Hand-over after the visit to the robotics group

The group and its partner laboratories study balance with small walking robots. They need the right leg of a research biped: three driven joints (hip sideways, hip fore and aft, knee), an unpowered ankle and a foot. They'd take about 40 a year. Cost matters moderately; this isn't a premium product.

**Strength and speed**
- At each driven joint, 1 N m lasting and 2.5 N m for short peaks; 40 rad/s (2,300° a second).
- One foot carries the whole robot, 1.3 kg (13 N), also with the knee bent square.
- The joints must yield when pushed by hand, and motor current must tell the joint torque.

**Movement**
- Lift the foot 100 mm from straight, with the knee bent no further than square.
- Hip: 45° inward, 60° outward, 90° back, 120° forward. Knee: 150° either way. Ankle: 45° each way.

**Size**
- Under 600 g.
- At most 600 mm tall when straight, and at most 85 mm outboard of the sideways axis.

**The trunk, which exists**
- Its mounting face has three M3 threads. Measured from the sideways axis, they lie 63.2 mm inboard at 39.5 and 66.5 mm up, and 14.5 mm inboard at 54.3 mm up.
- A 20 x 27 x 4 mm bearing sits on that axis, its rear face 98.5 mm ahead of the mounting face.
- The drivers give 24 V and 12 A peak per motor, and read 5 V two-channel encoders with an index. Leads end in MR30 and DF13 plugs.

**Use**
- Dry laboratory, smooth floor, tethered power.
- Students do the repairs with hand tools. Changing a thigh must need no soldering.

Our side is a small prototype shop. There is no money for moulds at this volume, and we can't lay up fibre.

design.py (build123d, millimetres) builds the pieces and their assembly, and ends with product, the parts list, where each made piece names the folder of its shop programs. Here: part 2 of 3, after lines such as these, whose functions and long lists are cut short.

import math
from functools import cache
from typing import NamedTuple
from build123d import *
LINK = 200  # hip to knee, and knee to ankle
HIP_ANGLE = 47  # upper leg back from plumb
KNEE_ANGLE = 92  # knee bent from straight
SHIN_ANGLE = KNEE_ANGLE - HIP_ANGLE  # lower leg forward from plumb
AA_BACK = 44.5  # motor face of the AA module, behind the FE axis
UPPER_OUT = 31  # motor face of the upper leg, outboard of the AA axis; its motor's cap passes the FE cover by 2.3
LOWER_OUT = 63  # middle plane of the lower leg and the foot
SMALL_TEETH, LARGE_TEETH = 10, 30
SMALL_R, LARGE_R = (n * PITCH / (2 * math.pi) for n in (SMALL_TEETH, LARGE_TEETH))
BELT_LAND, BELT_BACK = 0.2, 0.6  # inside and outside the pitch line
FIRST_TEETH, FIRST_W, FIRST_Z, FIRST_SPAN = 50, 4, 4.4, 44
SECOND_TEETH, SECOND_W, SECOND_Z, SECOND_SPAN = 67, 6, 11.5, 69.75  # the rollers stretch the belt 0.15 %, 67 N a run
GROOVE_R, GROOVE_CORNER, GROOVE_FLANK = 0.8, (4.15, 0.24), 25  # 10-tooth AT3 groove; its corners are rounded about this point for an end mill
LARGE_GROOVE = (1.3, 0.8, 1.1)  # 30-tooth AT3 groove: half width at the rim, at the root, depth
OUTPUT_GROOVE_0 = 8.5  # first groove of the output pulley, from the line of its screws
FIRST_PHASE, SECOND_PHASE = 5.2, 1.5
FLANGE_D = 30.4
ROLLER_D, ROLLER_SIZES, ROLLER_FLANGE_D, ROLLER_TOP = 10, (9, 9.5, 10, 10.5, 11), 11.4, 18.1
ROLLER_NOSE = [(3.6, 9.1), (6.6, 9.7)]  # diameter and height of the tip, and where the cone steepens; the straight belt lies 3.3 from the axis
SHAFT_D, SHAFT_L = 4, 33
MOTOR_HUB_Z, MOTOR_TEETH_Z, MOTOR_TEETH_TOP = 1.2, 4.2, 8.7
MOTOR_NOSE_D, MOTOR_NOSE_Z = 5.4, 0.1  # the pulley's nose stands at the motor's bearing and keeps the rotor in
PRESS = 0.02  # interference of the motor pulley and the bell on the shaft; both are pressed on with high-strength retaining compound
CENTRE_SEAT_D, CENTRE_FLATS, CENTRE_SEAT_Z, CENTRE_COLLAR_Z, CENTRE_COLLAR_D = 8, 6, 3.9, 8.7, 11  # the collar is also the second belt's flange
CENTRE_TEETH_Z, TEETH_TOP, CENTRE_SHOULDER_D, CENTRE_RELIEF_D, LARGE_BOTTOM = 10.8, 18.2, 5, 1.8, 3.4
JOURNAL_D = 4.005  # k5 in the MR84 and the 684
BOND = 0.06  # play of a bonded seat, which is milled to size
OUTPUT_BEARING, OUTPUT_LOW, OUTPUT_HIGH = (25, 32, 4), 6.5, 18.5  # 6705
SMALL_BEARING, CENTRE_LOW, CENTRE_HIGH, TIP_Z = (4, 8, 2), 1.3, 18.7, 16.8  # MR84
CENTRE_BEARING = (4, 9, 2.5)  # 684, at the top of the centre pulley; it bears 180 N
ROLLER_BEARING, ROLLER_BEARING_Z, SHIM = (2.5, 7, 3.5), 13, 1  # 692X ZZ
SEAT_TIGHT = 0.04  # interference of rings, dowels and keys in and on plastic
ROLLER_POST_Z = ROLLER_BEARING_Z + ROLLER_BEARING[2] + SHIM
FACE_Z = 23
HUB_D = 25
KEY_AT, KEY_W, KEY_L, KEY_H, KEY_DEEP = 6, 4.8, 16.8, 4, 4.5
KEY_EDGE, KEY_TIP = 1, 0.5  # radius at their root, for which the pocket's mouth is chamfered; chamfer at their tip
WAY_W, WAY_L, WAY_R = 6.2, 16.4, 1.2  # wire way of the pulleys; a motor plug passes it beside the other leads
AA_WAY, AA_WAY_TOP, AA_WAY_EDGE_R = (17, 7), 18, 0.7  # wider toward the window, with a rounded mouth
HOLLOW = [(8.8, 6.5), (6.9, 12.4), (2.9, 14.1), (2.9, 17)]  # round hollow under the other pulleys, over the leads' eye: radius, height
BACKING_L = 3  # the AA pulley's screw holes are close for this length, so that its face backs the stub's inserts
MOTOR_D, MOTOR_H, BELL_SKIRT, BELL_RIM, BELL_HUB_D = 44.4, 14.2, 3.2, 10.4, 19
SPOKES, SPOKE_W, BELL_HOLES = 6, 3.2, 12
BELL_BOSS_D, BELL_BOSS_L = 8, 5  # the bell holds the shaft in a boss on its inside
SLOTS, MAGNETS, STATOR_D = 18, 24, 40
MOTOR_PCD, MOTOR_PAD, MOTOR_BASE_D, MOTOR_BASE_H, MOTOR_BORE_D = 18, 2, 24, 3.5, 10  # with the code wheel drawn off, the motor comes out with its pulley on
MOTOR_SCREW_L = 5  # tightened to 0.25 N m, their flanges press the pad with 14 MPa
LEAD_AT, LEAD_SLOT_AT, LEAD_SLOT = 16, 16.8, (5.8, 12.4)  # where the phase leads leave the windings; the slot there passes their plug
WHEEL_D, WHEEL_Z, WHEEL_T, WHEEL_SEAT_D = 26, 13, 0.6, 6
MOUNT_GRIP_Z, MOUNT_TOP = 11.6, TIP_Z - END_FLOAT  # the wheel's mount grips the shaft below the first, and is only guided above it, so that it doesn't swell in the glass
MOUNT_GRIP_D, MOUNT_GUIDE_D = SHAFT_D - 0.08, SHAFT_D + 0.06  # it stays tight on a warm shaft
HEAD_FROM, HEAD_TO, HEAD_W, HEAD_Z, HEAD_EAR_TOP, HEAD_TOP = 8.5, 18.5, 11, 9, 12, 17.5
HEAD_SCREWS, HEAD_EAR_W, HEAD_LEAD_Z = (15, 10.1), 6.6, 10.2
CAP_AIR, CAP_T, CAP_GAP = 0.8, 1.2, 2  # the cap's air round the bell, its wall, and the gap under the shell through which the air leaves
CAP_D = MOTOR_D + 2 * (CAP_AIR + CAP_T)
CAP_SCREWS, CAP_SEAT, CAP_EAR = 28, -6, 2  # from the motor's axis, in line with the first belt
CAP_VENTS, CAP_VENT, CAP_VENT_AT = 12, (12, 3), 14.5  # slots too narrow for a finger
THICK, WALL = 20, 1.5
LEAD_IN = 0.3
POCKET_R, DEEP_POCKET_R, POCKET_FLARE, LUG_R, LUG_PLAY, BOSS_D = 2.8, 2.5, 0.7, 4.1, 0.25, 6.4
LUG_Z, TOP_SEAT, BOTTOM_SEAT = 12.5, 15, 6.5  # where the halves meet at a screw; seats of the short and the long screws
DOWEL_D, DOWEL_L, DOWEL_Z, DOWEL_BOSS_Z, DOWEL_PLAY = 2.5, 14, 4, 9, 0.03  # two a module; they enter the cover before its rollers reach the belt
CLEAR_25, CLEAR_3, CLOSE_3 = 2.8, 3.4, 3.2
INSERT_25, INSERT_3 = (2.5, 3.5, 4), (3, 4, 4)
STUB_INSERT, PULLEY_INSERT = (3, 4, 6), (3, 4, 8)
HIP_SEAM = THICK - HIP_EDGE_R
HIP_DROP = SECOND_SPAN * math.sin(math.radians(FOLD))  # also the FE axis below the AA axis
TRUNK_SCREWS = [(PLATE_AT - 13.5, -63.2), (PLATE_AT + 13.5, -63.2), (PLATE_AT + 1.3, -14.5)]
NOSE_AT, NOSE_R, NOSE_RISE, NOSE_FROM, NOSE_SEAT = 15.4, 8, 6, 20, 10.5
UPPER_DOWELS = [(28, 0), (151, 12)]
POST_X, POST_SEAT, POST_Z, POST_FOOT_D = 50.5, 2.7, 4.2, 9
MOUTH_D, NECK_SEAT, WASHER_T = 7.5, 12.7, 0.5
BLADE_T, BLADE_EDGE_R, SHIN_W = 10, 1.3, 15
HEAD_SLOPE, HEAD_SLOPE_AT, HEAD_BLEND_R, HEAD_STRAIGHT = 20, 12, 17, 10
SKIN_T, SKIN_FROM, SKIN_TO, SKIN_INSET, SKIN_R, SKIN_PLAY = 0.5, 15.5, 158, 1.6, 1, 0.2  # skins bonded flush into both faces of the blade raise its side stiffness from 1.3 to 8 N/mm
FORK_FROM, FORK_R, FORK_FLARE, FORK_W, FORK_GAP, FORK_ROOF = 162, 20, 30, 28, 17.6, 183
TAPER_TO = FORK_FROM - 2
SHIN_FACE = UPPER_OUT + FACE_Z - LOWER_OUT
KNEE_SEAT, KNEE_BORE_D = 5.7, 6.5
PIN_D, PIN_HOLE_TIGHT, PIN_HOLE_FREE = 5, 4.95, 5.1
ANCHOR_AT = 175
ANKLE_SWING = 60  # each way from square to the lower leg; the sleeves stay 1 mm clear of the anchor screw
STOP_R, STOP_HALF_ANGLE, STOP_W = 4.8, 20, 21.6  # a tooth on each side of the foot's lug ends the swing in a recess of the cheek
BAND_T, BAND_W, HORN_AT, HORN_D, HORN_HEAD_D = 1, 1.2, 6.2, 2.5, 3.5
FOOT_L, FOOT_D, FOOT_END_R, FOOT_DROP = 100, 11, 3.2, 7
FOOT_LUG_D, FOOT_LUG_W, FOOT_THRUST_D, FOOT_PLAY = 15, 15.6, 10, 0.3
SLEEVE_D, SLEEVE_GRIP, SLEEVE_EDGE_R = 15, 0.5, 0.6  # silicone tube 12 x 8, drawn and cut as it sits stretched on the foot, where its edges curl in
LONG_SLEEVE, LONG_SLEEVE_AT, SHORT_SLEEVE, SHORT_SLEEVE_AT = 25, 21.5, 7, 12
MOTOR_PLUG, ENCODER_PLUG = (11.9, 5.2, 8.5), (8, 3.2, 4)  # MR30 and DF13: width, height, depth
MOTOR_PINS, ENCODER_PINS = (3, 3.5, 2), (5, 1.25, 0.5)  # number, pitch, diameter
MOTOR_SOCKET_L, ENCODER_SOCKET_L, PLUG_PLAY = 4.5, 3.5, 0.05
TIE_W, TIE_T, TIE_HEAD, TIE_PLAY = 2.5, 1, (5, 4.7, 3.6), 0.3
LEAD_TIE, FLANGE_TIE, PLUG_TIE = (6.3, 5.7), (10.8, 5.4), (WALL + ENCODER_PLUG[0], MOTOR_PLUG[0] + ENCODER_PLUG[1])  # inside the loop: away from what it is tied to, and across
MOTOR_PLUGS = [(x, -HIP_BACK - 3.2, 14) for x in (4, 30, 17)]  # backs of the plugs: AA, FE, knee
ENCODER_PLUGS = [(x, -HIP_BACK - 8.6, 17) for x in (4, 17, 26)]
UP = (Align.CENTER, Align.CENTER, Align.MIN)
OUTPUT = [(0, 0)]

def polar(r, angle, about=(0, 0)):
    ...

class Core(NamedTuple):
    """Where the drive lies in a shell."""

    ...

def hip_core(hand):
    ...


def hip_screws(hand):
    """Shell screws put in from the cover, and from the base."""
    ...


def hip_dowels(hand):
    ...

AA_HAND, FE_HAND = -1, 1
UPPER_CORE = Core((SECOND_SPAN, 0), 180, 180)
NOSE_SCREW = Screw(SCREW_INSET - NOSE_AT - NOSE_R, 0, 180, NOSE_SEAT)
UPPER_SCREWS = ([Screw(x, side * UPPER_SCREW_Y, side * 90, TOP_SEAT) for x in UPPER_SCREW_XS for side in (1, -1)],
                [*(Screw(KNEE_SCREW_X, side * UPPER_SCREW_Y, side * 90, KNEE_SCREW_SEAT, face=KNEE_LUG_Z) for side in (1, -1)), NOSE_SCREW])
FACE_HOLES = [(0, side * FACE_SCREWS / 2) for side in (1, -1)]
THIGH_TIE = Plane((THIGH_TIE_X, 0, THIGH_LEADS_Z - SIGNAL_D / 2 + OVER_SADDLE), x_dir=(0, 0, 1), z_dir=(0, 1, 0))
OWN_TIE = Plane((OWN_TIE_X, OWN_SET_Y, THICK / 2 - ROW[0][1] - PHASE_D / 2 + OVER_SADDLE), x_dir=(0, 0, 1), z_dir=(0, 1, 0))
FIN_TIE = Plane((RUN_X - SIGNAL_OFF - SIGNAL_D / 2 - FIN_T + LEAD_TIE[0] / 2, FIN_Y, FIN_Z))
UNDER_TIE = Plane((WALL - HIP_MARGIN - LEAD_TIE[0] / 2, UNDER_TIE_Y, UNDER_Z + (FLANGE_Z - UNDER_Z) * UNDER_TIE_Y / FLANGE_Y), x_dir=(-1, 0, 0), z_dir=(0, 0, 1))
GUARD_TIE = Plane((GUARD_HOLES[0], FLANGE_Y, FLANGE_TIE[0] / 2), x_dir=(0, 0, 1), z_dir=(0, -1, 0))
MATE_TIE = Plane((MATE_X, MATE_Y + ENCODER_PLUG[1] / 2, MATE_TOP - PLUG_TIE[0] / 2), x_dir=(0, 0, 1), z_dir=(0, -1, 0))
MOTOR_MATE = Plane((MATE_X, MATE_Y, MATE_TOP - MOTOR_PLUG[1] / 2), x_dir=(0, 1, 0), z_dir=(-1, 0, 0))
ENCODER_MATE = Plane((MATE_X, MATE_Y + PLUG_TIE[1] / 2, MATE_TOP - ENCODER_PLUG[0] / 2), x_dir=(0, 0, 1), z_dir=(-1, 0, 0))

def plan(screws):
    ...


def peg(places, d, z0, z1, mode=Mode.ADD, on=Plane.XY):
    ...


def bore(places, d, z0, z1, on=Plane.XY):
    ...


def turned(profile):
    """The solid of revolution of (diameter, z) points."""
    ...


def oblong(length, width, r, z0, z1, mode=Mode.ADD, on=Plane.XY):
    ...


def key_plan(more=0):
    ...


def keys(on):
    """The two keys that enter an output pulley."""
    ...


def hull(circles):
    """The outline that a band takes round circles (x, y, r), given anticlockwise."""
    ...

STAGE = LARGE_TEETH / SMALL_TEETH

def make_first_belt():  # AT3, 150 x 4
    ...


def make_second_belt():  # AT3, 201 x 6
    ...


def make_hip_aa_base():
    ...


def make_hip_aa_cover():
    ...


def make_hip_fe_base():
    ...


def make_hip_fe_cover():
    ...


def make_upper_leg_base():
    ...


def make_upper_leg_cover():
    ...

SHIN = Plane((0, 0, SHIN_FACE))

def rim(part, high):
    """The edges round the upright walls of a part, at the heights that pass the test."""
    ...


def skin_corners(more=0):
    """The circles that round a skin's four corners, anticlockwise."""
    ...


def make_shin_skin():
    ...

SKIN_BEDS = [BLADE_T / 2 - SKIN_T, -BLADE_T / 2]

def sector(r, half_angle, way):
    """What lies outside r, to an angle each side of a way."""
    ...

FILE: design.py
def make_lower_leg():
    half, fork, flare = BLADE_T / 2, FORK_W / 2, math.radians(FORK_FLARE)
    blend = FORK_R * math.tan(flare / 2)
    flare_from = FORK_FROM + blend
    flare_to = flare_from + (fork - half) / math.tan(flare)
    head = half - (HEAD_SLOPE_AT + HUB_D) * math.tan(math.radians(HEAD_SLOPE))
    with BuildPart() as leg:
        with BuildSketch() as outline:
            with BuildLine():
                Polyline((0, HUB_D / 2), (HEAD_STRAIGHT, HUB_D / 2), (TAPER_TO, SHIN_W / 2), (LINK, SHIN_W / 2))
                mirror(about=Plane.XZ)
                ThreePointArc((LINK, SHIN_W / 2), (LINK + SHIN_W / 2, 0), (LINK, -SHIN_W / 2))
                ThreePointArc((0, HUB_D / 2), (-HUB_D / 2, 0), (0, -HUB_D / 2))
            make_face()
            fillet(outline.vertices().filter_by(lambda v: 1 < v.X < FORK_FROM), 100)
        extrude(amount=fork + 1, both=True)
        with BuildSketch(Plane.XZ) as side:
            flank = [(-HUB_D, half), (flare_from, half), (flare_to, fork), (LINK + SHIN_W, fork)]
            Polygon(*[(x, -z) for x, z in flank], *flank[::-1], align=None)
            fillet(side.vertices().filter_by(lambda v: FORK_FROM < v.X < LINK), FORK_R)
        extrude(amount=HUB_D, both=True, mode=Mode.INTERSECT)
        fillet(rim(leg, lambda z: z < 0), BLADE_EDGE_R)
        peg(OUTPUT, HUB_D, SHIN_FACE, 0)
        with BuildSketch(Plane.XZ) as slope:  # the head falls away behind the knee
            Polygon((-HUB_D, head), (HEAD_SLOPE_AT, half), (2 * HUB_D, half), (2 * HUB_D, fork), (-HUB_D, fork), align=None)
            fillet(slope.vertices().sort_by_distance((HEAD_SLOPE_AT, half))[0], HEAD_BLEND_R)
        extrude(amount=HUB_D, both=True, mode=Mode.SUBTRACT)
        fillet(rim(leg, lambda z: z > -half / 2), BLADE_EDGE_R)
        with BuildSketch(Plane.XZ):  # fork
            with Locations((FORK_ROOF + FORK_W, 0)):
                RectangleRounded(2 * FORK_W, FORK_GAP, 2)
        extrude(amount=SHIN_W, both=True, mode=Mode.SUBTRACT)
        fillet([e for e in leg.edges(Select.LAST) if abs(e.center().Y) > SHIN_W / 2 - 0.01 or e.center().X > LINK + 1 if abs(e.center().Z) < FORK_GAP / 2 + 0.01 and e.center().X > FORK_ROOF - 0.01], 1)
        extrude(Pos(LINK, 0) * sector(STOP_R - FOOT_PLAY, ANKLE_SWING + STOP_HALF_ANGLE, 0), amount=STOP_W / 2 + 2 * FOOT_PLAY, both=True, mode=Mode.SUBTRACT)  # the ankle's stops
        for z in SKIN_BEDS:
            extrude(Pos(0, 0, z) * hull(skin_corners(SKIN_PLAY)), amount=SKIN_T, dir=(0, 0, 1), mode=Mode.SUBTRACT)
        keys(SHIN)
        bore(FACE_HOLES, CLEAR_3, 0, KNEE_SEAT, SHIN)
        bore(FACE_HOLES, KNEE_BORE_D, KNEE_SEAT, FORK_W, SHIN)
        bore([(LINK, 0)], PIN_HOLE_TIGHT, -fork, fork)
        bore([(ANCHOR_AT, 0)], CLEAR_25, -SHIN_W, SHIN_W, Plane.XZ)
        with BuildSketch(Plane.XZ):  # slot in which the band hangs on the screw
            SlotCenterPoint((FORK_ROOF, 0), (ANCHOR_AT, 0), HORN_D + 2 * BAND_T + 1)
        extrude(amount=BAND_W, both=True, mode=Mode.SUBTRACT)
        with BuildSketch():  # it opens toward the fork, so that the band swings clear
            Polygon((ANCHOR_AT, -BAND_W), (FORK_ROOF + 1, -3 * BAND_W), (FORK_ROOF + 1, 3 * BAND_W), (ANCHOR_AT, BAND_W), align=None)
        extrude(amount=HORN_D / 2 + BAND_T + 0.5, both=True, mode=Mode.SUBTRACT)
    return leg.part


HORN = Plane(Rot(0, 0, 90 + SHIN_ANGLE) * Pos(HORN_AT, 0) * Rot(-90, 0, 0))  # lies toward the anchor screw at rest; the long swing draws the band toward its root


def make_foot():  # about the pin, along z; x forward, y up
    with BuildPart() as foot:
        with Locations((0, -FOOT_DROP)):
            Cylinder(FOOT_D / 2, FOOT_L, rotation=(0, 90, 0))
        fillet(foot.edges().filter_by(GeomType.CIRCLE), FOOT_END_R)
        Cylinder(FOOT_LUG_D / 2, FOOT_LUG_W)
        fillet(foot.edges(Select.NEW), 1.8)
        Cylinder(FOOT_THRUST_D / 2, FORK_GAP - 2 * FOOT_PLAY)
        with BuildSketch():  # stop teeth
            add(sector(STOP_R, STOP_HALF_ANGLE, -90))
            Circle(FOOT_LUG_D / 2, mode=Mode.INTERSECT)
        extrude(amount=STOP_W / 2, both=True)
        Hole(PIN_HOLE_FREE / 2)
        pocket = HORN_D + 2 * BAND_T + 0.6  # pocket and horn for the band
        with BuildSketch(HORN.offset(-BAND_W)):
            SlotCenterPoint((HORN_D, 0), (0, 0), pocket)
        extrude(amount=4 * BAND_W, mode=Mode.SUBTRACT)
        peg(OUTPUT, HORN_D, -1.5 * BAND_W, BAND_W, on=HORN)
        peg(OUTPUT, HORN_HEAD_D, 0.75 * BAND_W, 1.5 * BAND_W, on=HORN)
    return foot.part


def sleeve(length):
    with BuildPart() as part:
        Cylinder(SLEEVE_D / 2, length, align=UP)
        fillet(part.edges().filter_by(GeomType.CIRCLE), SLEEVE_EDGE_R)
        Hole((FOOT_D - SLEEVE_GRIP) / 2)
    return part.part


def make_long_sleeve():
    return sleeve(LONG_SLEEVE)


def make_short_sleeve():
    return sleeve(SHORT_SLEEVE)


def make_rubber_band():  # 10 across when free, stretched 40 % here: about 1 N returns the foot in the swing
    span = LINK - ANCHOR_AT - HORN_AT
    with BuildPart() as band:
        with BuildSketch():
            SlotCenterPoint((span / 2, 0), (0, 0), HORN_D + 2 * BAND_T)
            SlotCenterPoint((span / 2, 0), (0, 0), HORN_D, mode=Mode.SUBTRACT)
        extrude(amount=BAND_W / 2, both=True)
    return band.part


# ---- Pulleys and rollers, each at its height in the module, and the shaft, from z = 0 up
SMALL_OD, LARGE_OD = (round(2 * (r - BELT_LAND), 2) for r in (SMALL_R, LARGE_R))
EDGE = 0.2  # broken edges of the turned pieces


def small_grooves(z0, z1):
    with BuildSketch() as groove:
        with BuildLine():
            corner = CenterArc(GROOVE_CORNER, GROOVE_R, 90 + GROOVE_FLANK, 90 - GROOVE_FLANK)
            side, floor = (tuple(corner @ k)[:2] for k in (0, 1))
            mouth = polar(2, GROOVE_FLANK, side)
            Polyline(side, mouth, (mouth[0], 0))
            Line(floor, (floor[0], 0))
            mirror(about=Plane.XZ)
        make_face()
    with BuildSketch(Plane.XY.offset(z0)) as grooves:
        with PolarLocations(0, SMALL_TEETH):
            add(groove.sketch)
    extrude(grooves.sketch, amount=z1 - z0, dir=(0, 0, 1), mode=Mode.SUBTRACT)


def large_grooves(z0, z1, first):
    rim, root, depth = LARGE_GROOVE
    r = LARGE_OD / 2
    with BuildSketch(Plane.XY.offset(z0)) as grooves:
        with PolarLocations(0, LARGE_TEETH, first):
            Polygon((r - depth, -root), (r, -rim), (r + 0.2, -rim), (r + 0.2, rim), (r, rim), (r - depth, root), align=None)
    extrude(grooves.sketch, amount=z1 - z0, mode=Mode.SUBTRACT)


def make_motor_shaft():
    with BuildPart() as shaft:
        Cylinder(SHAFT_D / 2, SHAFT_L, align=UP)
        chamfer(shaft.edges().filter_by(GeomType.CIRCLE), LEAD_IN)
    return shaft.part


def make_motor_pulley():
    d = SHAFT_D - PRESS
    with BuildPart() as pulley:
        add(turned([(d + 2 * LEAD_IN, MOTOR_NOSE_Z), (MOTOR_NOSE_D, MOTOR_NOSE_Z), (MOTOR_NOSE_D, MOTOR_HUB_Z), (SMALL_OD - 2 * EDGE, MOTOR_HUB_Z), (SMALL_OD, MOTOR_HUB_Z + EDGE),
                    (SMALL_OD, MOTOR_TEETH_TOP), (d, MOTOR_TEETH_TOP), (d, MOTOR_NOSE_Z + LEAD_IN)]))
        small_grooves(MOTOR_TEETH_Z, MOTOR_TEETH_TOP)
    return pulley.part


CENTRE_BOTTOM, CENTRE_TOP = CENTRE_LOW, CENTRE_HIGH + CENTRE_BEARING[2]
CENTRE_PROFILE = [(JOURNAL_D - 2 * LEAD_IN, CENTRE_BOTTOM), (JOURNAL_D, CENTRE_BOTTOM + LEAD_IN), (JOURNAL_D, CENTRE_LOW + SMALL_BEARING[2]), (CENTRE_SHOULDER_D, CENTRE_LOW + SMALL_BEARING[2]),
                  (CENTRE_SHOULDER_D, CENTRE_SEAT_Z), (CENTRE_SEAT_D - 2 * LEAD_IN, CENTRE_SEAT_Z), (CENTRE_SEAT_D, CENTRE_SEAT_Z + LEAD_IN), (CENTRE_SEAT_D, CENTRE_COLLAR_Z),
                  (CENTRE_COLLAR_D, CENTRE_COLLAR_Z), (CENTRE_COLLAR_D, CENTRE_TEETH_Z), (SMALL_OD, CENTRE_TEETH_Z), (SMALL_OD, TEETH_TOP), (CENTRE_SHOULDER_D, TEETH_TOP),
                  (CENTRE_SHOULDER_D, CENTRE_HIGH), (JOURNAL_D, CENTRE_HIGH), (JOURNAL_D, CENTRE_TOP - LEAD_IN), (JOURNAL_D - 2 * LEAD_IN, CENTRE_TOP)]
CENTRE_CORNERS = [(a * math.sqrt(CENTRE_SEAT_D**2 - CENTRE_FLATS**2) / 2, b * CENTRE_FLATS / 2) for a in (1, -1) for b in (1, -1)]


def make_small_centre_pulley():
    with BuildPart() as pulley:
        add(turned([(0, CENTRE_BOTTOM), *CENTRE_PROFILE, (0, CENTRE_TOP)]))
        small_grooves(CENTRE_TEETH_Z, TEETH_TOP)
        with Locations(*[(0, side * (CENTRE_FLATS + CENTRE_SEAT_D) / 2, CENTRE_SEAT_Z) for side in (1, -1)]):
            Box(CENTRE_SEAT_D, CENTRE_SEAT_D, CENTRE_COLLAR_Z - CENTRE_SEAT_Z, align=UP, mode=Mode.SUBTRACT)
    return pulley.part


def make_large_centre_pulley():
    bottom, teeth = LARGE_BOTTOM, FIRST_Z - 0.2
    with BuildPart() as pulley:
        peg(OUTPUT, LARGE_OD, teeth, CENTRE_COLLAR_Z)
        large_grooves(teeth, CENTRE_COLLAR_Z, 180 / LARGE_TEETH)
        add(turned([(0, bottom), (FLANGE_D, bottom), (FLANGE_D, (bottom + teeth) / 2), (LARGE_OD + 0.4, teeth), (0, teeth)]))  # flared flange
        bore(OUTPUT, SMALL_BEARING[1] + 5, bottom, CENTRE_SEAT_Z)  # room over the lower bearing's boss
        with BuildSketch(Plane.XY.offset(bottom)):
            Circle((CENTRE_SEAT_D + BOND) / 2)
            Rectangle(2 * CENTRE_SEAT_D, CENTRE_FLATS + BOND, mode=Mode.INTERSECT)
        extrude(amount=CENTRE_COLLAR_Z, mode=Mode.SUBTRACT)
        chamfer(pulley.faces().sort_by(Axis.Z)[-1].inner_wires()[0].edges(), EDGE)
        bore(CENTRE_CORNERS, CENTRE_RELIEF_D, bottom, CENTRE_COLLAR_Z)  # the end mill can't reach the corners of the flats
    return pulley.part


OUTPUT_JOURNAL_D, OUTPUT_SHOULDER_D = OUTPUT_BEARING[0] + SEAT_TIGHT, OUTPUT_BEARING[0] + 1.8


def output_wheel():
    """What the output pulleys share: journals, teeth, the keys' pockets and the wire way."""
    journal, shoulder = OUTPUT_JOURNAL_D, OUTPUT_SHOULDER_D
    low, teeth = OUTPUT_LOW + OUTPUT_BEARING[2], SECOND_Z - 0.1
    with BuildPart() as pulley:
        add(turned([(0, OUTPUT_LOW), (journal - 2 * LEAD_IN, OUTPUT_LOW), (journal, OUTPUT_LOW + LEAD_IN), (journal, low), (shoulder, low), (shoulder, low + 0.2), (FLANGE_D, low + 0.45),
                    (FLANGE_D, teeth), (LARGE_OD, teeth), (LARGE_OD, TEETH_TOP), (shoulder, TEETH_TOP), (shoulder, OUTPUT_HIGH), (journal, OUTPUT_HIGH),
                    (journal, FACE_Z - LEAD_IN), (journal - 2 * LEAD_IN, FACE_Z), (0, FACE_Z)]))
        large_grooves(teeth, OUTPUT_HIGH, 90 + OUTPUT_GROOVE_0)
        extrude(Pos(0, 0, FACE_Z) * key_plan(), amount=-KEY_DEEP, mode=Mode.SUBTRACT)
        chamfer([e for mouth in pulley.faces().sort_by(Axis.Z)[-1].inner_wires() for e in mouth.edges()], KEY_EDGE)
        oblong(WAY_L, WAY_W, WAY_R, OUTPUT_LOW, FACE_Z, Mode.SUBTRACT)
    return pulley.part


def make_aa_output_pulley():  # its screws pass through, into the FE module's stub
    with BuildPart() as pulley:
        add(output_wheel())
        oblong(*AA_WAY, WAY_R, OUTPUT_LOW, AA_WAY_TOP, Mode.SUBTRACT)
        fillet(pulley.faces().sort_by(Axis.Z)[0].inner_wires()[0].edges(), AA_WAY_EDGE_R)
        bore(FACE_HOLES, CLOSE_3, OUTPUT_LOW, FACE_Z)
        bore(FACE_HOLES, CLEAR_3, OUTPUT_LOW, FACE_Z - BACKING_L)
    return pulley.part


def make_output_pulley():  # of the FE joint and the knee, whose screws come from the link
    _, seat, length = PULLEY_INSERT
    with BuildPart() as pulley:
        add(output_wheel())
        with BuildSketch(Plane.XZ) as hollow:
            Polygon((0, HOLLOW[0][1]), *HOLLOW, (0, HOLLOW[-1][1]), align=None)
            fillet([hollow.vertices().sort_by_distance(corner)[0] for corner in HOLLOW[1:3]], 2)
        revolve(axis=Axis.Z, mode=Mode.SUBTRACT)
        with Locations(*FACE_HOLES):
            add(turned([(0, FACE_Z), (seat + BOND + 2 * EDGE, FACE_Z), (seat + BOND, FACE_Z - EDGE), (seat + BOND, FACE_Z - length), (0, FACE_Z - length)]), mode=Mode.SUBTRACT)
    return pulley.part


def make_tension_roller(d=ROLLER_D):  # its nose enters behind the belt and draws it in as the cover goes on, with the output turned to and fro
    seat, lip, top = ROLLER_BEARING[1] - SEAT_TIGHT, ROLLER_BEARING_Z + ROLLER_BEARING[2], SECOND_Z + SECOND_W
    key, head, floor, tip = 2.6, 5.2, ROLLER_BEARING_Z - 2.7, ROLLER_NOSE[0][1]  # the screw's head is captive inside, and the key reaches it through the tip
    with BuildPart() as roller:
        add(turned([(key, tip), *ROLLER_NOSE, (d, SECOND_Z), (d, top), (ROLLER_FLANGE_D, top), (ROLLER_FLANGE_D, ROLLER_TOP - 0.4), (ROLLER_FLANGE_D - 0.8, ROLLER_TOP),
                    (seat + 2 * EDGE, ROLLER_TOP), (seat + 2 * EDGE, lip + LEAD_IN), (seat, lip), (seat, ROLLER_BEARING_Z), (head, ROLLER_BEARING_Z), (head, floor), (key, floor)]))
    return roller.part


def make_code_wheel_mount():  # pushed on, and drawn off with its wheel to reach the motor screws; its flange guides the first belt, and its nose backs the tip bearing
    d, free = MOUNT_GRIP_D, MOUNT_GUIDE_D
    with BuildPart() as mount:
        add(turned([(d + 2 * LEAD_IN, MOTOR_TEETH_TOP), (12, MOTOR_TEETH_TOP), (12, MOTOR_TEETH_TOP + 1.2), (7, MOTOR_TEETH_TOP + 1.2), (7, WHEEL_Z - 1.6), (9, WHEEL_Z - 0.6), (9, WHEEL_Z),
                    (WHEEL_SEAT_D, WHEEL_Z), (WHEEL_SEAT_D, MOUNT_TOP - 2 * LEAD_IN), (CENTRE_SHOULDER_D, MOUNT_TOP), (free, MOUNT_TOP), (free, MOUNT_GRIP_Z), (d, MOUNT_GRIP_Z), (d, MOTOR_TEETH_TOP + LEAD_IN)]))
    return mount.part


def make_motor_cap():  # fixed over the turning bell, whose shape it follows
    inside, floor, rim_z = CAP_D - 2 * CAP_T, -MOTOR_H - CAP_AIR, -BELL_RIM - 1.4
    with BuildPart() as cap:
        add(turned([(0, floor), (BELL_HUB_D, floor), (inside, rim_z), (inside, -CAP_GAP), (CAP_D, -CAP_GAP), (CAP_D, rim_z - 0.9), (BELL_HUB_D, floor - CAP_T), (0, floor - CAP_T)]))
        with BuildSketch(Plane.XY.offset(CAP_SEAT - CAP_EAR)):  # ears
            SlotOverall(2 * CAP_SCREWS + BOSS_D, BOSS_D)
            Circle((CAP_D - CAP_T) / 2, mode=Mode.SUBTRACT)
        extrude(amount=CAP_EAR)
        bore([(side * CAP_SCREWS, 0) for side in (1, -1)], CLEAR_25, CAP_SEAT - CAP_EAR, CAP_SEAT)
        with BuildSketch(Plane.XY.offset(floor - CAP_T)):  # vents
            with PolarLocations(CAP_VENT_AT, CAP_VENTS):
                SlotOverall(*CAP_VENT)
        extrude(amount=rim_z - floor + CAP_T, mode=Mode.SUBTRACT)
    return cap.part


# ---- Bought parts
STACK_Z, STACK_H, TOOTH_W, YOKE_D = -8.6, 4, 1.8, 21


def make_motor_stator():
    with BuildPart() as stator:
        peg(OUTPUT, MOTOR_BASE_D, -MOTOR_BASE_H, 0)
        peg(OUTPUT, 12, BELL_BOSS_L + 0.2 - MOTOR_H, -MOTOR_BASE_H)  # bearing tube
        with BuildSketch(Plane.XY.offset(STACK_Z)):
            Circle(YOKE_D / 2)
            with PolarLocations(STATOR_D / 4, SLOTS):
                Rectangle(STATOR_D / 2 - 0.4, TOOTH_W)
            with PolarLocations(STATOR_D / 2 - 0.6, SLOTS):
                Rectangle(0.9, 5.2)
        extrude(amount=STACK_H)
        bore(OUTPUT, SHAFT_D + 0.04, -MOTOR_H, 0)
        bore([polar(MOTOR_PCD / 2, 45 + 90 * k) for k in range(4)], 3, -MOTOR_BASE_H, 0)
    return stator.part


def make_motor_windings():
    with BuildPart() as windings:
        with BuildSketch(Plane.YZ.offset(YOKE_D / 2 + 1.8)):
            with Locations((0, STACK_Z + STACK_H / 2)):
                RectangleRounded(TOOTH_W + 1.9, STACK_H + 2.2, 1.4)
        with BuildSketch(Plane.YZ.offset(STATOR_D / 2 - 1.2)):
            with Locations((0, STACK_Z + STACK_H / 2)):
                RectangleRounded(TOOTH_W + 3, STACK_H + 2.6, 1.8)
        loft(mode=Mode.ADD)
        with Locations((STATOR_D / 4, 0, STACK_Z)):
            Box(STATOR_D, TOOTH_W, STACK_H, align=UP, mode=Mode.SUBTRACT)
        coil = windings.part
        with PolarLocations(0, SLOTS):
            add(coil)
        add(turned([(2 * LEAD_AT - 2, STACK_Z + STACK_H + 0.5), (2 * LEAD_AT + 2, STACK_Z + STACK_H + 0.5), (2 * LEAD_AT + 2, -BELL_SKIRT + 0.2), (2 * LEAD_AT - 2, -BELL_SKIRT + 0.2)]))  # star point
    return windings.part

def make_motor_bell():
    inside, lip = MOTOR_D - 2, -BELL_RIM - 0.8
    with BuildPart() as bell:
        add(turned([(SHAFT_D - PRESS, -MOTOR_H), (BELL_HUB_D - 2, -MOTOR_H), (MOTOR_D - 1, lip), (MOTOR_D, -BELL_RIM), (MOTOR_D, -BELL_SKIRT), (inside, -BELL_SKIRT),
                    (inside, 0.2 - BELL_RIM), (BELL_HUB_D - 2, 1.8 - MOTOR_H), (BELL_BOSS_D, 1.8 - MOTOR_H), (BELL_BOSS_D, BELL_BOSS_L - MOTOR_H), (SHAFT_D - PRESS, BELL_BOSS_L - MOTOR_H)]))
        with BuildSketch(Plane.XY.offset(-MOTOR_H)) as windows:
            Circle(inside / 2 - 0.2)
            Circle(BELL_HUB_D / 2, mode=Mode.SUBTRACT)
            with PolarLocations(MOTOR_D / 4, SPOKES):
                Rectangle(MOTOR_D / 2, SPOKE_W, mode=Mode.SUBTRACT)
            fillet(windows.vertices(), 2.6)
        extrude(amount=MOTOR_H - BELL_RIM + 0.4, mode=Mode.SUBTRACT)
        with BuildSketch(Plane.XY.offset(STACK_Z - 0.5)):
            with PolarLocations(inside / 2 - 0.3, MAGNETS):
                Rectangle(1.2, 4.2)
        extrude(amount=STACK_H + 1)
        bore([polar(BELL_HOLES / 2, 90 * k) for k in range(4)], 3, -MOTOR_H, 2 - MOTOR_H)
    return bell.part


def make_code_wheel():
    with BuildPart() as wheel:
        peg(OUTPUT, WHEEL_D, WHEEL_Z, WHEEL_Z + WHEEL_T)
        Hole((WHEEL_SEAT_D + BOND) / 2)
    return wheel.part


def make_encoder_head():
    ears = [(-HEAD_SCREWS[0], side * HEAD_SCREWS[1]) for side in (1, -1)]
    with BuildPart() as head:
        with Locations((-(HEAD_FROM + HEAD_TO) / 2, 0, HEAD_Z)):
            Box(HEAD_TO - HEAD_FROM, HEAD_W, HEAD_TOP - HEAD_Z, align=UP)
        with BuildSketch(Plane.XY.offset(HEAD_Z)):
            SlotCenterPoint((-HEAD_SCREWS[0], 0), ears[0], HEAD_EAR_W)
        extrude(amount=HEAD_EAR_TOP - HEAD_Z)
        bore(OUTPUT, WHEEL_D + 1.5, WHEEL_Z - 0.5, WHEEL_Z + WHEEL_T + 0.5)
        bore(ears, CLOSE_3, HEAD_Z, HEAD_EAR_TOP)
    return head.part


def ring(bearing, outer):
    d, big, b = bearing
    race, c = d + (big - d) * 0.32, 0.1
    if outer:
        return turned([(race + 0.06, 0.15), (big - (big - d) * 0.4, 0.15), (big - (big - d) * 0.4, 0), (big - 2 * c, 0), (big, c), (big, b - c), (big - 2 * c, b),
                       (big - (big - d) * 0.4, b), (big - (big - d) * 0.4, b - 0.15), (race + 0.06, b - 0.15)])
    return turned([(d, c), (d + 2 * c, 0), (race, 0), (race, b), (d + 2 * c, b), (d, b - c)])


def make_output_bearing_outer():
    return ring(OUTPUT_BEARING, True)


def make_output_bearing_inner():
    return ring(OUTPUT_BEARING, False)


def make_small_bearing_outer():
    return ring(SMALL_BEARING, True)


def make_small_bearing_inner():
    return ring(SMALL_BEARING, False)


def make_centre_bearing_outer():
    return ring(CENTRE_BEARING, True)


def make_centre_bearing_inner():
    return ring(CENTRE_BEARING, False)


def make_roller_bearing_outer():
    return ring(ROLLER_BEARING, True)


def make_roller_bearing_inner():
    return ring(ROLLER_BEARING, False)


def tube(inside, outside, z0, z1):
    with BuildPart() as part:
        peg(OUTPUT, outside, z0, z1)
        Hole(inside / 2)
    return part.part


def screw(d, length, flanged=False):
    """ISO 4762, or ISO 7380-2 with a flanged button head."""
    head, high, key = (6.9, 1.65, 2) if flanged else {2.5: (4.5, 2.5, 2), 3: (5.5, 3, 2.5)}[d]
    crown = [(head, 0.7), (5.2, 0.7), (4.2, 1.3), (2.6, high)] if flanged else [(head, high - d / 10), (head - d / 5, high)]
    with BuildPart() as part:
        add(turned([(0, -length), (d - 0.6, -length), (d, 0.3 - length), (d, 0), (head, 0), *crown, (0, high)]))
        with BuildSketch(Plane.XY.offset(high)):
            RegularPolygon(key / 2, 6, major_radius=False)
        extrude(amount=-0.55 * high, mode=Mode.SUBTRACT)
    return part.part


def make_dowel():  # ISO 2338
    with BuildPart() as pin:
        Cylinder(DOWEL_D / 2, DOWEL_L, align=UP)
        chamfer(pin.edges().filter_by(GeomType.CIRCLE), DOWEL_D / 10)
    return pin.part


def cable_tie(long, wide):
    """Drawn closed, with its tail cut off."""
    with BuildPart() as tie:
        with BuildSketch(Plane.XZ) as strap:
            Rectangle(long + 2 * TIE_T, wide + 2 * TIE_T)
            fillet(strap.vertices(), TIE_T)
            Rectangle(long, wide, mode=Mode.SUBTRACT)
        extrude(amount=TIE_W / 2, both=True)
        with Locations((long / 2 + TIE_T - TIE_HEAD[0] / 2, 0, wide / 2)):
            Box(*TIE_HEAD, align=UP)
    return tie.part


def make_lock_nut():  # ISO 10511 M2.5
    with BuildPart() as nut:
        with BuildSketch():
            RegularPolygon(2.5, 6, major_radius=False)
        extrude(amount=2)
        add(turned([(0, 2), (4.7, 2), (4, 2.75), (0, 2.75)]))
        Hole(1.25)
    return nut.part


def make_ankle_pin():  # 5 x 28; the knurl on its last 5 mm, which bites into the outer cheek, is undrawn
    with BuildPart() as pin:
        Cylinder(PIN_D / 2, FORK_W, align=UP)
        chamfer(pin.edges().filter_by(GeomType.CIRCLE), 0.5)
    return pin.part


def plug_mouth(size, pins, play=0):
    """The keyed opening of a plug, round its pins."""
    (w, h, _), (poles, pitch, pin_d) = size, pins
    with BuildSketch() as mouth:
        Rectangle(w - 1.2 - 2 * play, h - 1.2 - 2 * play)
        chamfer(mouth.vertices().group_by(Axis.X)[0], h / 6)
        with GridLocations(pitch, 0, poles, 1):
            Circle(pin_d / 2, mode=Mode.SUBTRACT)
    return mouth.sketch


def plug(size, pins):
    """A plug's body; its mouth looks down."""
    with BuildPart() as body:
        Box(*size, align=UP)
        extrude(plug_mouth(size, pins), amount=0.6 * size[2], dir=(0, 0, 1), mode=Mode.SUBTRACT)
    return body.part


def socket(size, pins, length):
    """A socket's body, and the tongue that enters the plug."""
    with BuildPart() as body:
        with Locations((0, 0, -length)):
            Box(*size[:2], length, align=UP)
        extrude(plug_mouth(size, pins, PLUG_PLAY), amount=0.55 * size[2], dir=(0, 0, 1))
    return body.part


def make_motor_plug():  # MR30, three 2 mm contacts
    return plug(MOTOR_PLUG, MOTOR_PINS)


def make_encoder_plug():  # DF13, five poles at 1.25
    return plug(ENCODER_PLUG, ENCODER_PINS)


def make_motor_socket():  # for the MR30 plug
    return socket(MOTOR_PLUG, MOTOR_PINS, MOTOR_SOCKET_L)


def make_encoder_socket():  # for the DF13 plug
    return socket(ENCODER_PLUG, ENCODER_PINS, ENCODER_SOCKET_L)


# ---- Where the modules stand
ANKLE_Z = SLEEVE_D / 2 + FOOT_DROP
KNEE_Y = -LINK * math.sin(math.radians(HIP_ANGLE))
KNEE_Z = ANKLE_Z + LINK * math.cos(math.radians(SHIN_ANGLE))
ANKLE_Y = KNEE_Y + LINK * math.sin(math.radians(SHIN_ANGLE))
HIP_Z = KNEE_Z + LINK * math.cos(math.radians(HIP_ANGLE))
AA_Z = HIP_Z + HIP_DROP


def sideways(x, y, z, angle):
    """A frame whose z points outboard, its x turned up from forward by the angle."""
    return Plane((x, y, z), x_dir=(0, 1, 0), z_dir=(1, 0, 0)).location * Rot(0, 0, angle)


AT_AA = Plane((0, -AA_BACK, AA_Z), x_dir=(0, 0, 1), z_dir=(0, 1, 0)).location
AT_FE = sideways(-THICK / 2, 0, HIP_Z, 0)
AT_UPPER = sideways(UPPER_OUT, KNEE_Y, KNEE_Z, 90 - HIP_ANGLE)
AT_LOWER = sideways(LOWER_OUT, KNEE_Y, KNEE_Z, SHIN_ANGLE - 90)
AT_FOOT = sideways(LOWER_OUT, ANKLE_Y, ANKLE_Z, 0)
OVER = Rot(180, 0, 0)


class Module(NamedTuple):
    name: str  # of its joint
    shell: str
    body: str
    moves: str
    at: Location
    core: Core
    screws: tuple
    dowels: list
    output: float  # how the output pulley is turned
    phase: int  # which way round the belts lie

    def place(self, points, z=0):
        return [self.at * Pos(x, y, z) for x, y in points]

    @property
    def motor(self):
        return self.at * self.core.first

    @property
    def centre(self):
        fold = abs(self.core.second_way - 180) % -(360 / LARGE_TEETH)  # what the fold lacks of a whole number of teeth
        return self.at * self.core.second * Rot(0, 0, 180 / SMALL_TEETH + self.phase * (FIRST_PHASE + fold))

    @property
    def pulley(self):
        return self.at * Rot(0, 0, self.output)

    @property
    def lay(self):
        return Rot(90 - 90 * self.phase, 0, 0)


MODULES = [Module("hip AA", "Hip AA", "AA module", "FE module", AT_AA, hip_core(AA_HAND), hip_screws(AA_HAND), hip_dowels(AA_HAND), 0, 1),
           Module("hip FE", "Hip FE", "FE module", "upper leg", AT_FE, hip_core(FE_HAND), hip_screws(FE_HAND), hip_dowels(FE_HAND), 90 - HIP_ANGLE, -1),
           Module("knee", "Upper leg", "upper leg", "lower leg", AT_UPPER, UPPER_CORE, UPPER_SCREWS, UPPER_DOWELS, KNEE_ANGLE - 180, -1)]
AA, FE, KNEE = MODULES

if __name__ == "__main__":
    short_screw, long_screw, roller_screw = screw(2.5, 6), screw(2.5, 10), screw(2.5, 8)
    motor_screw, screw_m3x8 = screw(3, MOTOR_SCREW_L, flanged=True), screw(3, 8)
    aa_screw, hip_screw, knee_screw, anchor_screw = screw(3, 22), screw(3, 20), screw(3, 12), screw(2.5, 20)
    insert_25, insert_3, stub_insert, pulley_insert = (tube(d, outside, -length, 0) for d, outside, length in (INSERT_25, INSERT_3, STUB_INSERT, PULLEY_INSERT))
    dowel, skin, lead_tie = make_dowel(), make_shin_skin(), cable_tie(*LEAD_TIE)
    washer_25, washer_3, small_washer_3, shim = tube(2.7, 6, 0, WASHER_T), tube(3.2, 7, 0, WASHER_T), tube(3.2, 6, 0, WASHER_T), tube(2.6, 4, 0, SHIM)
    stator, windings, bell, shaft = make_motor_stator(), make_motor_windings(), make_motor_bell(), make_motor_shaft()
    motor_pulley, small_pulley, large_pulley, output_pulley = make_motor_pulley(), make_small_centre_pulley(), make_large_centre_pulley(), make_output_pulley()
    first_belt, second_belt, roller = make_first_belt(), make_second_belt(), make_tension_roller()
    mount, wheel, head = make_code_wheel_mount(), make_code_wheel(), make_encoder_head()
    output_outer, output_inner = make_output_bearing_outer(), make_output_bearing_inner()
    small_outer, small_inner = make_small_bearing_outer(), make_small_bearing_inner()
    centre_outer, centre_inner, cap = make_centre_bearing_outer(), make_centre_bearing_inner(), make_motor_cap()
    roller_outer, roller_inner = make_roller_bearing_outer(), make_roller_bearing_inner()
    long_sleeve, short_sleeve, motor_plug, encoder_plug = make_long_sleeve(), make_short_sleeve(), make_motor_plug(), make_encoder_plug()

    output_seats = [m.at * Pos(0, 0, z) for m in MODULES for z in (OUTPUT_LOW, OUTPUT_HIGH)]
    small_seats = [m.at * Pos(*at, z) for m in MODULES for at, z in ((m.core.centre, CENTRE_LOW), (m.core.motor, TIP_Z))]
    centre_seats = [m.at * Pos(*m.core.centre, CENTRE_HIGH) for m in MODULES]
    roller_axes = [p for m in MODULES for p in m.place(m.core.rollers)]
    post = AT_UPPER * Pos(POST_X, 0)
    anchor = AT_LOWER * Pos(ANCHOR_AT, 0) * Rot(-90, 0, 0)
    sole = [AT_FOOT * Pos(0, -FOOT_DROP) * Rot(0, way, 0) for way in (90, -90)]

    assembly = Compound(children=[
        AT_AA * make_hip_aa_base(),  # Hip AA base-1
        AT_AA * make_hip_aa_cover(),  # Hip AA cover-1
        AT_FE * make_hip_fe_base(),  # Hip FE base-1
        AT_FE * make_hip_fe_cover(),  # Hip FE cover-1
        AT_UPPER * make_upper_leg_base(),  # Upper leg base-1
        AT_UPPER * make_upper_leg_cover(),  # Upper leg cover-1
        AT_LOWER * make_lower_leg(),  # Lower leg-1
        *[AT_LOWER * Pos(0, 0, z) * skin for z in SKIN_BEDS],  # Shin skin
        AT_FOOT * make_foot(),  # Foot-1
        *[p * Pos(0, 0, LONG_SLEEVE_AT) * long_sleeve for p in sole],  # Long sleeve
        *[p * Pos(0, 0, SHORT_SLEEVE_AT) * short_sleeve for p in sole],  # Short sleeve
        AT_FOOT * Pos(0, 0, -FORK_W / 2) * make_ankle_pin(),  # Ankle pin-1
        anchor * Pos(0, 0, SHIN_W / 2 + WASHER_T) * anchor_screw,  # Anchor screw-1
        *[anchor * turn * Pos(0, 0, SHIN_W / 2) * washer_25 for turn in (Rot(), OVER)],  # Anchor washer
        anchor * OVER * Pos(0, 0, SHIN_W / 2 + WASHER_T) * make_lock_nut(),  # Anchor nut-1
        anchor * make_rubber_band(),  # Rubber band-1
        *[m.motor * stator for m in MODULES],  # Motor stator
        *[m.motor * windings for m in MODULES],  # Motor windings
        *[m.motor * bell for m in MODULES],  # Motor bell
        *[m.motor * Pos(0, 0, -MOTOR_H) * shaft for m in MODULES],  # Motor shaft
        *[p * motor_screw for m in MODULES for p in m.place(m.core.motor_screws, MOTOR_PAD)],  # Motor screw
        *[m.motor * cap for m in MODULES],  # Motor cap
        *[p * OVER * insert_25 for m in MODULES for p in m.place(m.core.cap_screws, CAP_SEAT)],  # Motor cap insert
        *[p * OVER * short_screw for m in MODULES for p in m.place(m.core.cap_screws, CAP_SEAT - CAP_EAR)],  # Motor cap screw
        *[m.motor * Rot(0, 0, m.phase * FIRST_PHASE * STAGE) * motor_pulley for m in MODULES],  # Motor pulley
        *[m.motor * Pos(0, 0, FIRST_Z + FIRST_W / 2) * m.lay * first_belt for m in MODULES],  # First belt
        *[m.centre * large_pulley for m in MODULES],  # Large centre pulley
        *[m.centre * small_pulley for m in MODULES],  # Small centre pulley
        *[m.at * m.core.second * Pos(0, 0, SECOND_Z + SECOND_W / 2) * m.lay * second_belt for m in MODULES],  # Second belt
        AA.pulley * make_aa_output_pulley(),  # AA output pulley-1
        *[m.pulley * output_pulley for m in (FE, KNEE)],  # Output pulley
        *[p * output_outer for p in output_seats],  # Output bearing outer
        *[p * output_inner for p in output_seats],  # Output bearing inner
        *[p * small_outer for p in small_seats],  # Small bearing outer
        *[p * small_inner for p in small_seats],  # Small bearing inner
        *[p * centre_outer for p in centre_seats],  # Centre bearing outer
        *[p * centre_inner for p in centre_seats],  # Centre bearing inner
        *[p * roller for p in roller_axes],  # Tension roller
        *[p * Pos(0, 0, ROLLER_BEARING_Z) * roller_outer for p in roller_axes],  # Roller bearing outer
        *[p * Pos(0, 0, ROLLER_BEARING_Z) * roller_inner for p in roller_axes],  # Roller bearing inner
        *[p * Pos(0, 0, ROLLER_POST_Z - SHIM) * shim for p in roller_axes],  # Roller washer
        *[p * Pos(0, 0, ROLLER_BEARING_Z) * OVER * roller_screw for p in roller_axes],  # Roller screw
        *[p * Pos(0, 0, ROLLER_POST_Z) * OVER * insert_25 for p in roller_axes],  # Roller insert
        *[m.motor * mount for m in MODULES],  # Code wheel mount
        *[m.motor * wheel for m in MODULES],  # Code wheel
        *[m.motor * head for m in MODULES],  # Encoder head
        *[p * screw_m3x8 for m in MODULES for p in m.place(m.core.head_screws, HEAD_EAR_TOP)],  # Encoder screw
        *[p * insert_3 for m in MODULES for p in m.place(m.core.head_screws, HEAD_Z)],  # Encoder insert
        *[p * short_screw for m in MODULES for p in m.place(plan(m.screws[0]), TOP_SEAT)],  # Short shell screw
        post * Pos(0, 0, POST_SEAT) * OVER * short_screw,  # Short shell screw
        AT_UPPER * Pos(NOSE_SCREW.x, 0, NOSE_SEAT) * OVER * short_screw,  # Short shell screw
        *[m.at * Pos(s.x, s.y, s.seat) * OVER * long_screw for m in MODULES for s in m.screws[1][:2]],  # Long shell screw
        *[p * insert_25 for m in MODULES for p in m.place(plan(m.screws[0]), LUG_Z)],  # Shell insert
        *[m.at * Pos(s.x, s.y, s.face) * OVER * insert_25 for m in MODULES for s in m.screws[1]],  # Shell insert
        post * Pos(0, 0, POST_Z) * OVER * insert_25,  # Shell insert
        *[p * dowel for m in MODULES for p in m.place(m.dowels, DOWEL_Z)],  # Dowel
        *[AA.pulley * Pos(*p, FACE_Z) * OVER * stub_insert for p in FACE_HOLES],  # Joint insert
        *[m.pulley * Pos(*p, FACE_Z) * pulley_insert for m in (FE, KNEE) for p in FACE_HOLES],  # Pulley insert
        *[AA.pulley * Pos(*p, OUTPUT_LOW) * OVER * washer_3 for p in FACE_HOLES],  # AA joint washer
        *[AA.pulley * Pos(*p, OUTPUT_LOW - WASHER_T) * OVER * aa_screw for p in FACE_HOLES],  # AA joint screw
        *[FE.pulley * Pos(*p, FACE_Z + NECK_SEAT) * washer_3 for p in FACE_HOLES],  # FE joint washer
        *[FE.pulley * Pos(*p, FACE_Z + NECK_SEAT + WASHER_T) * hip_screw for p in FACE_HOLES],  # FE joint screw
        *[KNEE.pulley * Pos(*p, FACE_Z + KNEE_SEAT) * small_washer_3 for p in FACE_HOLES],  # Knee washer
        *[KNEE.pulley * Pos(*p, FACE_Z + KNEE_SEAT + WASHER_T) * knee_screw for p in FACE_HOLES],  # Knee screw
        *[p * OVER * screw_m3x8 for p in AA.place(TRUNK_SCREWS, HIP_SEAM)],  # Trunk screw
        *[AT_AA * Pos(x, y, z + MOTOR_PLUG[2]) * OVER * motor_plug for x, y, z in MOTOR_PLUGS],  # Motor plug
        AT_UPPER * MOTOR_MATE.location * motor_plug,  # Motor plug
        AT_UPPER * MOTOR_MATE.location * make_motor_socket(),  # Motor socket-1
        *[AT_AA * Pos(x, y, z + ENCODER_PLUG[2]) * OVER * encoder_plug for x, y, z in ENCODER_PLUGS],  # Encoder plug
        AT_UPPER * ENCODER_MATE.location * encoder_plug,  # Encoder plug
        AT_UPPER * ENCODER_MATE.location * make_encoder_socket(),  # Encoder socket-1
        *[at * on.location * lead_tie for at, on in ((AT_AA, UNDER_TIE), (AT_UPPER, THIGH_TIE), (AT_FE, OWN_TIE), (AT_FE, FIN_TIE))],  # Lead tie
        AT_AA * GUARD_TIE.location * cable_tie(*FLANGE_TIE),  # Flange tie-1
        AT_UPPER * MATE_TIE.location * cable_tie(*PLUG_TIE),  # Plug tie-1
    ])

    # ---- Copies by name
    def named(piece, *numbers):
        return [f"{piece}-{n}" for n in numbers]

    def share(piece, k, each=1):
        """The copies of a piece that belong to module k."""
        return named(piece, *range(k * each + 1, (k + 1) * each + 1))

    def axis(at):
        return {"at": list(at.position), "axis": list(Plane(at).z_dir)}

    def way(at, x, y, z):
        return [round(v, 6) for v in (at * Pos(x, y, z)).position - at.position]

    short_screws = [named("Short shell screw", *r) for r in (range(1, 7), range(7, 13), range(13, 17))]
    long_screws = [named("Long shell screw", *r) for r in ((1, 2), (3, 4), (5, 6))]
    base_inserts = [named("Shell insert", *r) for r in (range(1, 7), range(7, 13), range(13, 17))]
    cover_inserts = [named("Shell insert", *r) for r in ((17, 18), (19, 20), (21, 22, 23, 24))]
    long_screws[2] += named("Short shell screw", 17, 18)  # the post's and the nose's go in from the base too
    pulleys = ["AA output pulley-1", *named("Output pulley", 1, 2)]
    joint_washers, joint_screws = ([named(f"{joint} {piece}", 1, 2) for joint in ("AA joint", "FE joint", "Knee")] for piece in ("washer", "screw"))
    ties = [["Lead tie-1"], named("Lead tie", 3, 4), ["Lead tie-2", "Plug tie-1"]]

    plugs, skins = named("Motor plug", 1, 2, 3) + named("Encoder plug", 1, 2, 3), named("Shin skin", 1, 2)
    knee_plugs, knee_sockets = ["Motor plug-4", "Encoder plug-4"], ["Motor socket-1", "Encoder socket-1"]
    bodies = {"AA module": [*named("Trunk screw", 1, 2, 3), *plugs, "Flange tie-1"], "FE module": [], "upper leg": knee_plugs + knee_sockets,
              "lower leg": ["Lower leg-1", *skins, "Ankle pin-1", "Anchor screw-1", "Anchor washer-1", "Anchor washer-2", "Anchor nut-1", "Rubber band-1"],
              "foot": ["Foot-1", *named("Long sleeve", 1, 2), *named("Short sleeve", 1, 2)]}
    joint_threads = [named("Joint insert", 1, 2), named("Pulley insert", 1, 2), named("Pulley insert", 3, 4)]
    RATED, PEAK = 1, 2.5  # N m at 0.21 N m/A: 12 A at the peak; the lasting figure, 8 W in the windings, is an estimate
    joins, spinning, couples, drives, groups, closing = [], [], [], [], {}, {}
    for k, m in enumerate(MODULES):
        def one(piece):
            return f"{piece}-{k + 1}"

        def bearings(kind, copies):
            return [f"{kind} bearing {part}-{n.rpartition('-')[2]}" for n in copies for part in ("outer", "inner")]

        base, cover, pulley = f"{m.shell} base-1", f"{m.shell} cover-1", pulleys[k]
        big_outer, big_inner = share("Output bearing outer", k, 2), share("Output bearing inner", k, 2)
        little_outer, little_inner = share("Small bearing outer", k, 2), share("Small bearing inner", k, 2)
        rollers, roller_rings = share("Tension roller", k, 2), share("Roller bearing outer", k, 2)
        bodies[m.body] += [base, cover, *map(one, ("Motor stator", "Motor windings", "Motor cap", "Encoder head", "First belt", "Second belt", "Centre bearing outer")), *big_outer, *little_outer,
                           *share("Motor screw", k, 4), *short_screws[k], *long_screws[k], *base_inserts[k], *cover_inserts[k], *ties[k],
                           *(c for piece in ("Dowel", "Motor cap screw", "Motor cap insert", "Encoder screw", "Encoder insert", "Roller bearing inner", "Roller washer", "Roller screw", "Roller insert") for c in share(piece, k, 2))]
        bodies[m.moves] += [pulley, *big_inner, *joint_threads[k], *joint_washers[k], *joint_screws[k]]
        bodies[f"{m.name} rotor"] = [*map(one, ("Motor bell", "Motor shaft", "Motor pulley", "Code wheel mount", "Code wheel")), little_inner[1]]
        bodies[f"{m.name} centre"] = [one("Small centre pulley"), one("Large centre pulley"), little_inner[0], one("Centre bearing inner")]
        joins += [[one("Motor shaft"), one("Motor bell"), "press"], [one("Motor pulley"), one("Motor shaft"), "press"], *([c, base, "press"] for c in share("Dowel", k, 2)),
                  [one("Code wheel mount"), one("Motor shaft"), "press"], [one("Code wheel"), one("Code wheel mount"), "glue"], [one("Large centre pulley"), one("Small centre pulley"), "glue"],
                  *([c, pulley, "glue"] for c in joint_threads[k] if m is not AA),
                  *([c, one("Small centre pulley"), "press"] for c in (little_inner[0], one("Centre bearing inner"))), *([c, pulley, "press"] for c in big_inner),
                  *([c, base, "press"] for c in (big_outer[0], little_outer[0])), *([c, cover, "press"] for c in (big_outer[1], little_outer[1], one("Centre bearing outer"))),
                  *([c, r, "press"] for c, r in zip(roller_rings, rollers)), *([c, base, "tie"] for c in ties[k]),
                  *([c, base, "press"] for c in base_inserts[k] + share("Encoder insert", k, 2) + share("Motor cap insert", k, 2)), *([c, cover, "press"] for c in cover_inserts[k] + share("Roller insert", k, 2))]
        spinning += [{"name": f"{m.name} rotor", "type": "hinge", "on": m.body, "moves": f"{m.name} rotor", **axis(m.motor)},
                     {"name": f"{m.name} centre", "type": "hinge", "on": m.body, "moves": f"{m.name} centre", **axis(m.centre)}]
        couples += [{"follows": f"{m.name} centre", "drive": m.name, "between": [one("Small centre pulley"), pulley], "belt": one("Second belt"), "ratio": STAGE},
                    {"follows": f"{m.name} rotor", "drive": f"{m.name} centre", "between": [one("Motor pulley"), one("Large centre pulley")], "belt": one("First belt"), "ratio": STAGE}]
        for n, at in enumerate(m.place(m.core.rollers)):
            name = f"{m.name} roller {n + 1}"
            bodies[name] = [rollers[n], roller_rings[n]]
            spinning.append({"name": name, "type": "hinge", "on": m.body, "moves": name, **axis(at)})
            couples.append({"follows": name, "drive": m.name, "between": [rollers[n], pulley], "belt": one("Second belt"), "crossed": True})
        drives.append({"joint": m.name, "by": [one("Motor stator"), one("Motor bell")], "rated": RATED, "peak": PEAK, "speed": 2300, "brake": False})

        def above(*copies, at=m.at):
            return {"put": list(copies), "from": way(at, 0, 0, 1), "travel": 40}

        def below(*copies, at=m.at):
            return {"put": list(copies), "from": way(at, 0, 0, -1), "travel": 40}

        roller_groups = [{"group": f"{m.name} roller {n + 1}", "steps": [{"put": bearings("Roller", [roller_rings[n]])}, below(share("Roller screw", k, 2)[n]), below(rollers[n]),
                                                                         above(share("Roller washer", k, 2)[n])]} for n in range(2)]
        closing[m.name] = [{"put": ties[k], "in_place": "tied"}, above(f"@{m.name} output"), above(one("Second belt")), above(*bearings("Centre", [one("Centre bearing outer")])),
                           above(*bearings("Output", big_outer[1:])), above(f"@{m.name} cover"), above(*short_screws[k]), below(*long_screws[k])]
        groups[m.name] = [
            {"group": f"{m.name} motor", "steps": [{"put": [one("Motor stator"), one("Motor windings"), one("Motor bell")]}, above(one("Motor shaft")), above(one("Motor pulley"))]},
            {"group": f"{m.name} centre pulley", "steps": [{"put": [one("Small centre pulley")]}, below(one("Large centre pulley")), below(*bearings("Small", little_outer[:1]))]},
            {"group": f"{m.name} output", "steps": [{"put": [pulley]}, *([] if m is AA else [above(*joint_threads[k])]), below(*bearings("Output", big_outer[:1]))]},
            {"group": f"{m.name} code wheel", "steps": [{"put": [one("Code wheel mount")]}, above(one("Code wheel"))]},
            *roller_groups,
            {"group": f"{m.name} cover", "steps": [{"put": [cover]}, below(*cover_inserts[k], *share("Roller insert", k, 2)), below(*bearings("Small", little_outer[1:])),
                                                   below(f"@{m.name} roller 1"), below(f"@{m.name} roller 2")]},
            {"group": m.shell, "steps": [
                {"put": [base]}, above(*base_inserts[k], *share("Encoder insert", k, 2)), below(*share("Motor cap insert", k, 2)), above(*share("Dowel", k, 2)),
                *([below(*named("Joint insert", 1, 2), at=AT_AA)] if m is FE else []),
                below(f"@{m.name} motor"), above(*share("Motor screw", k, 4)), below(one("Motor cap")), below(*share("Motor cap screw", k, 2)),
                above(f"@{m.name} centre pulley"), above(one("First belt")),
                above(f"@{m.name} code wheel"), {"put": [one("Encoder head")], "path": [way(m.motor, HEAD_FROM - WHEEL_D / 2 - 0.2, 0, LEAD_IN), way(m.motor, 0, 0, 30)]},
                above(*share("Encoder screw", k, 2)), *(map(above, knee_plugs) if m is KNEE else closing[m.name])]}]

    def put(copies, at, side, travel=40):
        return {"put": copies, "from": way(at, 0, 0, side), "travel": travel}

    # Every motor and encoder comes with its lead and plug, and nothing is soldered or cut in the leg. The knee's own leads are short, and an extension takes them on to the trunk.
    # That is threaded through stub and tunnel of the open FE base before the encoder head and the pulley go in, and pushed sideways into the eye.
    # Pulley, belt, bearing and cover pass over its two sockets, which then go up the neck and meet their plugs in the open upper leg. So the thigh comes off with the FE module shut.
    # The four plugs that hang from the stub are pushed straight through the closed AA module, by its pulley and window. The ties outside it, threaded earlier, are drawn tight last.
    order = [
        *groups["knee"], *groups["hip FE"],
        {"group": "thigh", "steps": [{"put": ["@Hip FE"]}, put(["@Upper leg"], AT_FE, 1), put(joint_washers[1], AT_FE, 1), put(joint_screws[1], AT_FE, 1),
                                     *({"put": [c], "path": [way(AT_UPPER, 6, 0, 0), way(AT_UPPER, 0, 0, 30)]} for c in knee_sockets), *closing["knee"]]},
        *groups["hip AA"],
        {"group": "foot", "steps": [{"put": ["Foot-1"]}, *(put([f"{piece}-{n + 1}"], sole[n], 1, FOOT_L / 2) for piece in ("Short sleeve", "Long sleeve") for n in range(2))]},
        {"group": "lower leg", "steps": [{"put": ["Lower leg-1"]}, put(skins[:1], AT_LOWER, 1, 15), put(skins[1:], AT_LOWER, -1, 15),
                                         {"put": ["@foot"], "from": [0, 0, -1], "travel": 30}, put(["Ankle pin-1"], AT_FOOT, 1),
                                         {"put": ["Rubber band-1"], "in_place": "threaded"}, put(["Anchor washer-1"], anchor, 1, 10), put(["Anchor screw-1"], anchor, 1, 25),
                                         put(["Anchor washer-2"], anchor, -1, 8), put(["Anchor nut-1"], anchor, -1, 8)]},
        {"put": ["@Hip AA"]}, put(named("Trunk screw", 1, 2, 3), AT_AA, -1),
        put(["@thigh"], AT_AA, 1), put(joint_washers[0], AT_AA, -1), put(joint_screws[0], AT_AA, -1),
        {"put": plugs, "from": [-1, 0, 0], "travel": 20}, {"put": ["Flange tie-1"], "in_place": "tied"},
        put(["@lower leg"], AT_UPPER, 1), put(joint_washers[2], AT_UPPER, 1), put(joint_screws[2], AT_UPPER, 1)]

    def made(name, material, finish):
        return {name: {"folder": name.lower().replace(" ", "_"), "material": material, "finish": finish}}

    def thread(male, d, pitch, start, end):
        return {"male": male, "d": d, "pitch": pitch, "from": list(start), "to": list(end)}

    def ball_bearing(name, kind, size, grams):
        sold = {"bought": f"ball bearing {kind}, {size[0]} x {size[1]} x {size[2]}, stainless", "material": "stainless bearing steel", "finish": "stainless steel"}
        return {f"{name} bearing outer": {**sold, "grams": round(0.65 * grams, 2)}, f"{name} bearing inner": {**sold, "grams": round(0.35 * grams, 2)}}

    BLUE, GREEN, DARK = "#5f9ad6 plastic", "#a3d3c6 plastic", "blackened steel"
    MOTOR = "brushless outrunner motor 4004, 300 KV, 24 V, 12 A peak"
    pieces = {}
    for name in ("Hip AA base", "Hip AA cover", "Hip FE base", "Hip FE cover", "Upper leg base", "Upper leg cover", "Lower leg", "Motor cap"):
        pieces |= made(name, "PA12", BLUE)
    for name in ("AA output pulley", "Output pulley", "Large centre pulley", "Tension roller"):
        pieces |= made(name, "resin", GREEN)
    for name in ("Long sleeve", "Short sleeve"):
        pieces |= made(name, "silicone", "#d8d8d8 rubber")
    for name in ("Motor pulley", "Small centre pulley"):
        pieces |= made(name, "aluminium 7075-T6", "aluminium")
    pieces |= made("Foot", "PA12", "#868aa0 plastic") | made("Code wheel mount", "PA12", GREEN) | made("Motor shaft", "hardened shaft steel", "ground steel")
    pieces |= made("Shin skin", "aluminium 6061-T6", "#5f9ad6 paint")
    for name, size in (("Short shell screw", "M2.5x6"), ("Motor cap screw", "M2.5x6"), ("Long shell screw", "M2.5x10"), ("Roller screw", "M2.5x8"), ("Anchor screw", "M2.5x20"), ("Encoder screw", "M3x8"),
                       ("Trunk screw", "M3x8"), ("AA joint screw", "M3x22"), ("FE joint screw", "M3x20"), ("Knee screw", "M3x12")):
        pieces[name] = {"bought": f"ISO4762 {size}", "finish": DARK}
    pieces["Trunk screw"]["hosted"] = True
    pieces |= ball_bearing("Output", "6705", OUTPUT_BEARING, 6.9) | ball_bearing("Small", "MR84", SMALL_BEARING, 0.4) | ball_bearing("Centre", "684", CENTRE_BEARING, 0.7) | ball_bearing("Roller", "692X ZZ", ROLLER_BEARING, 0.6)
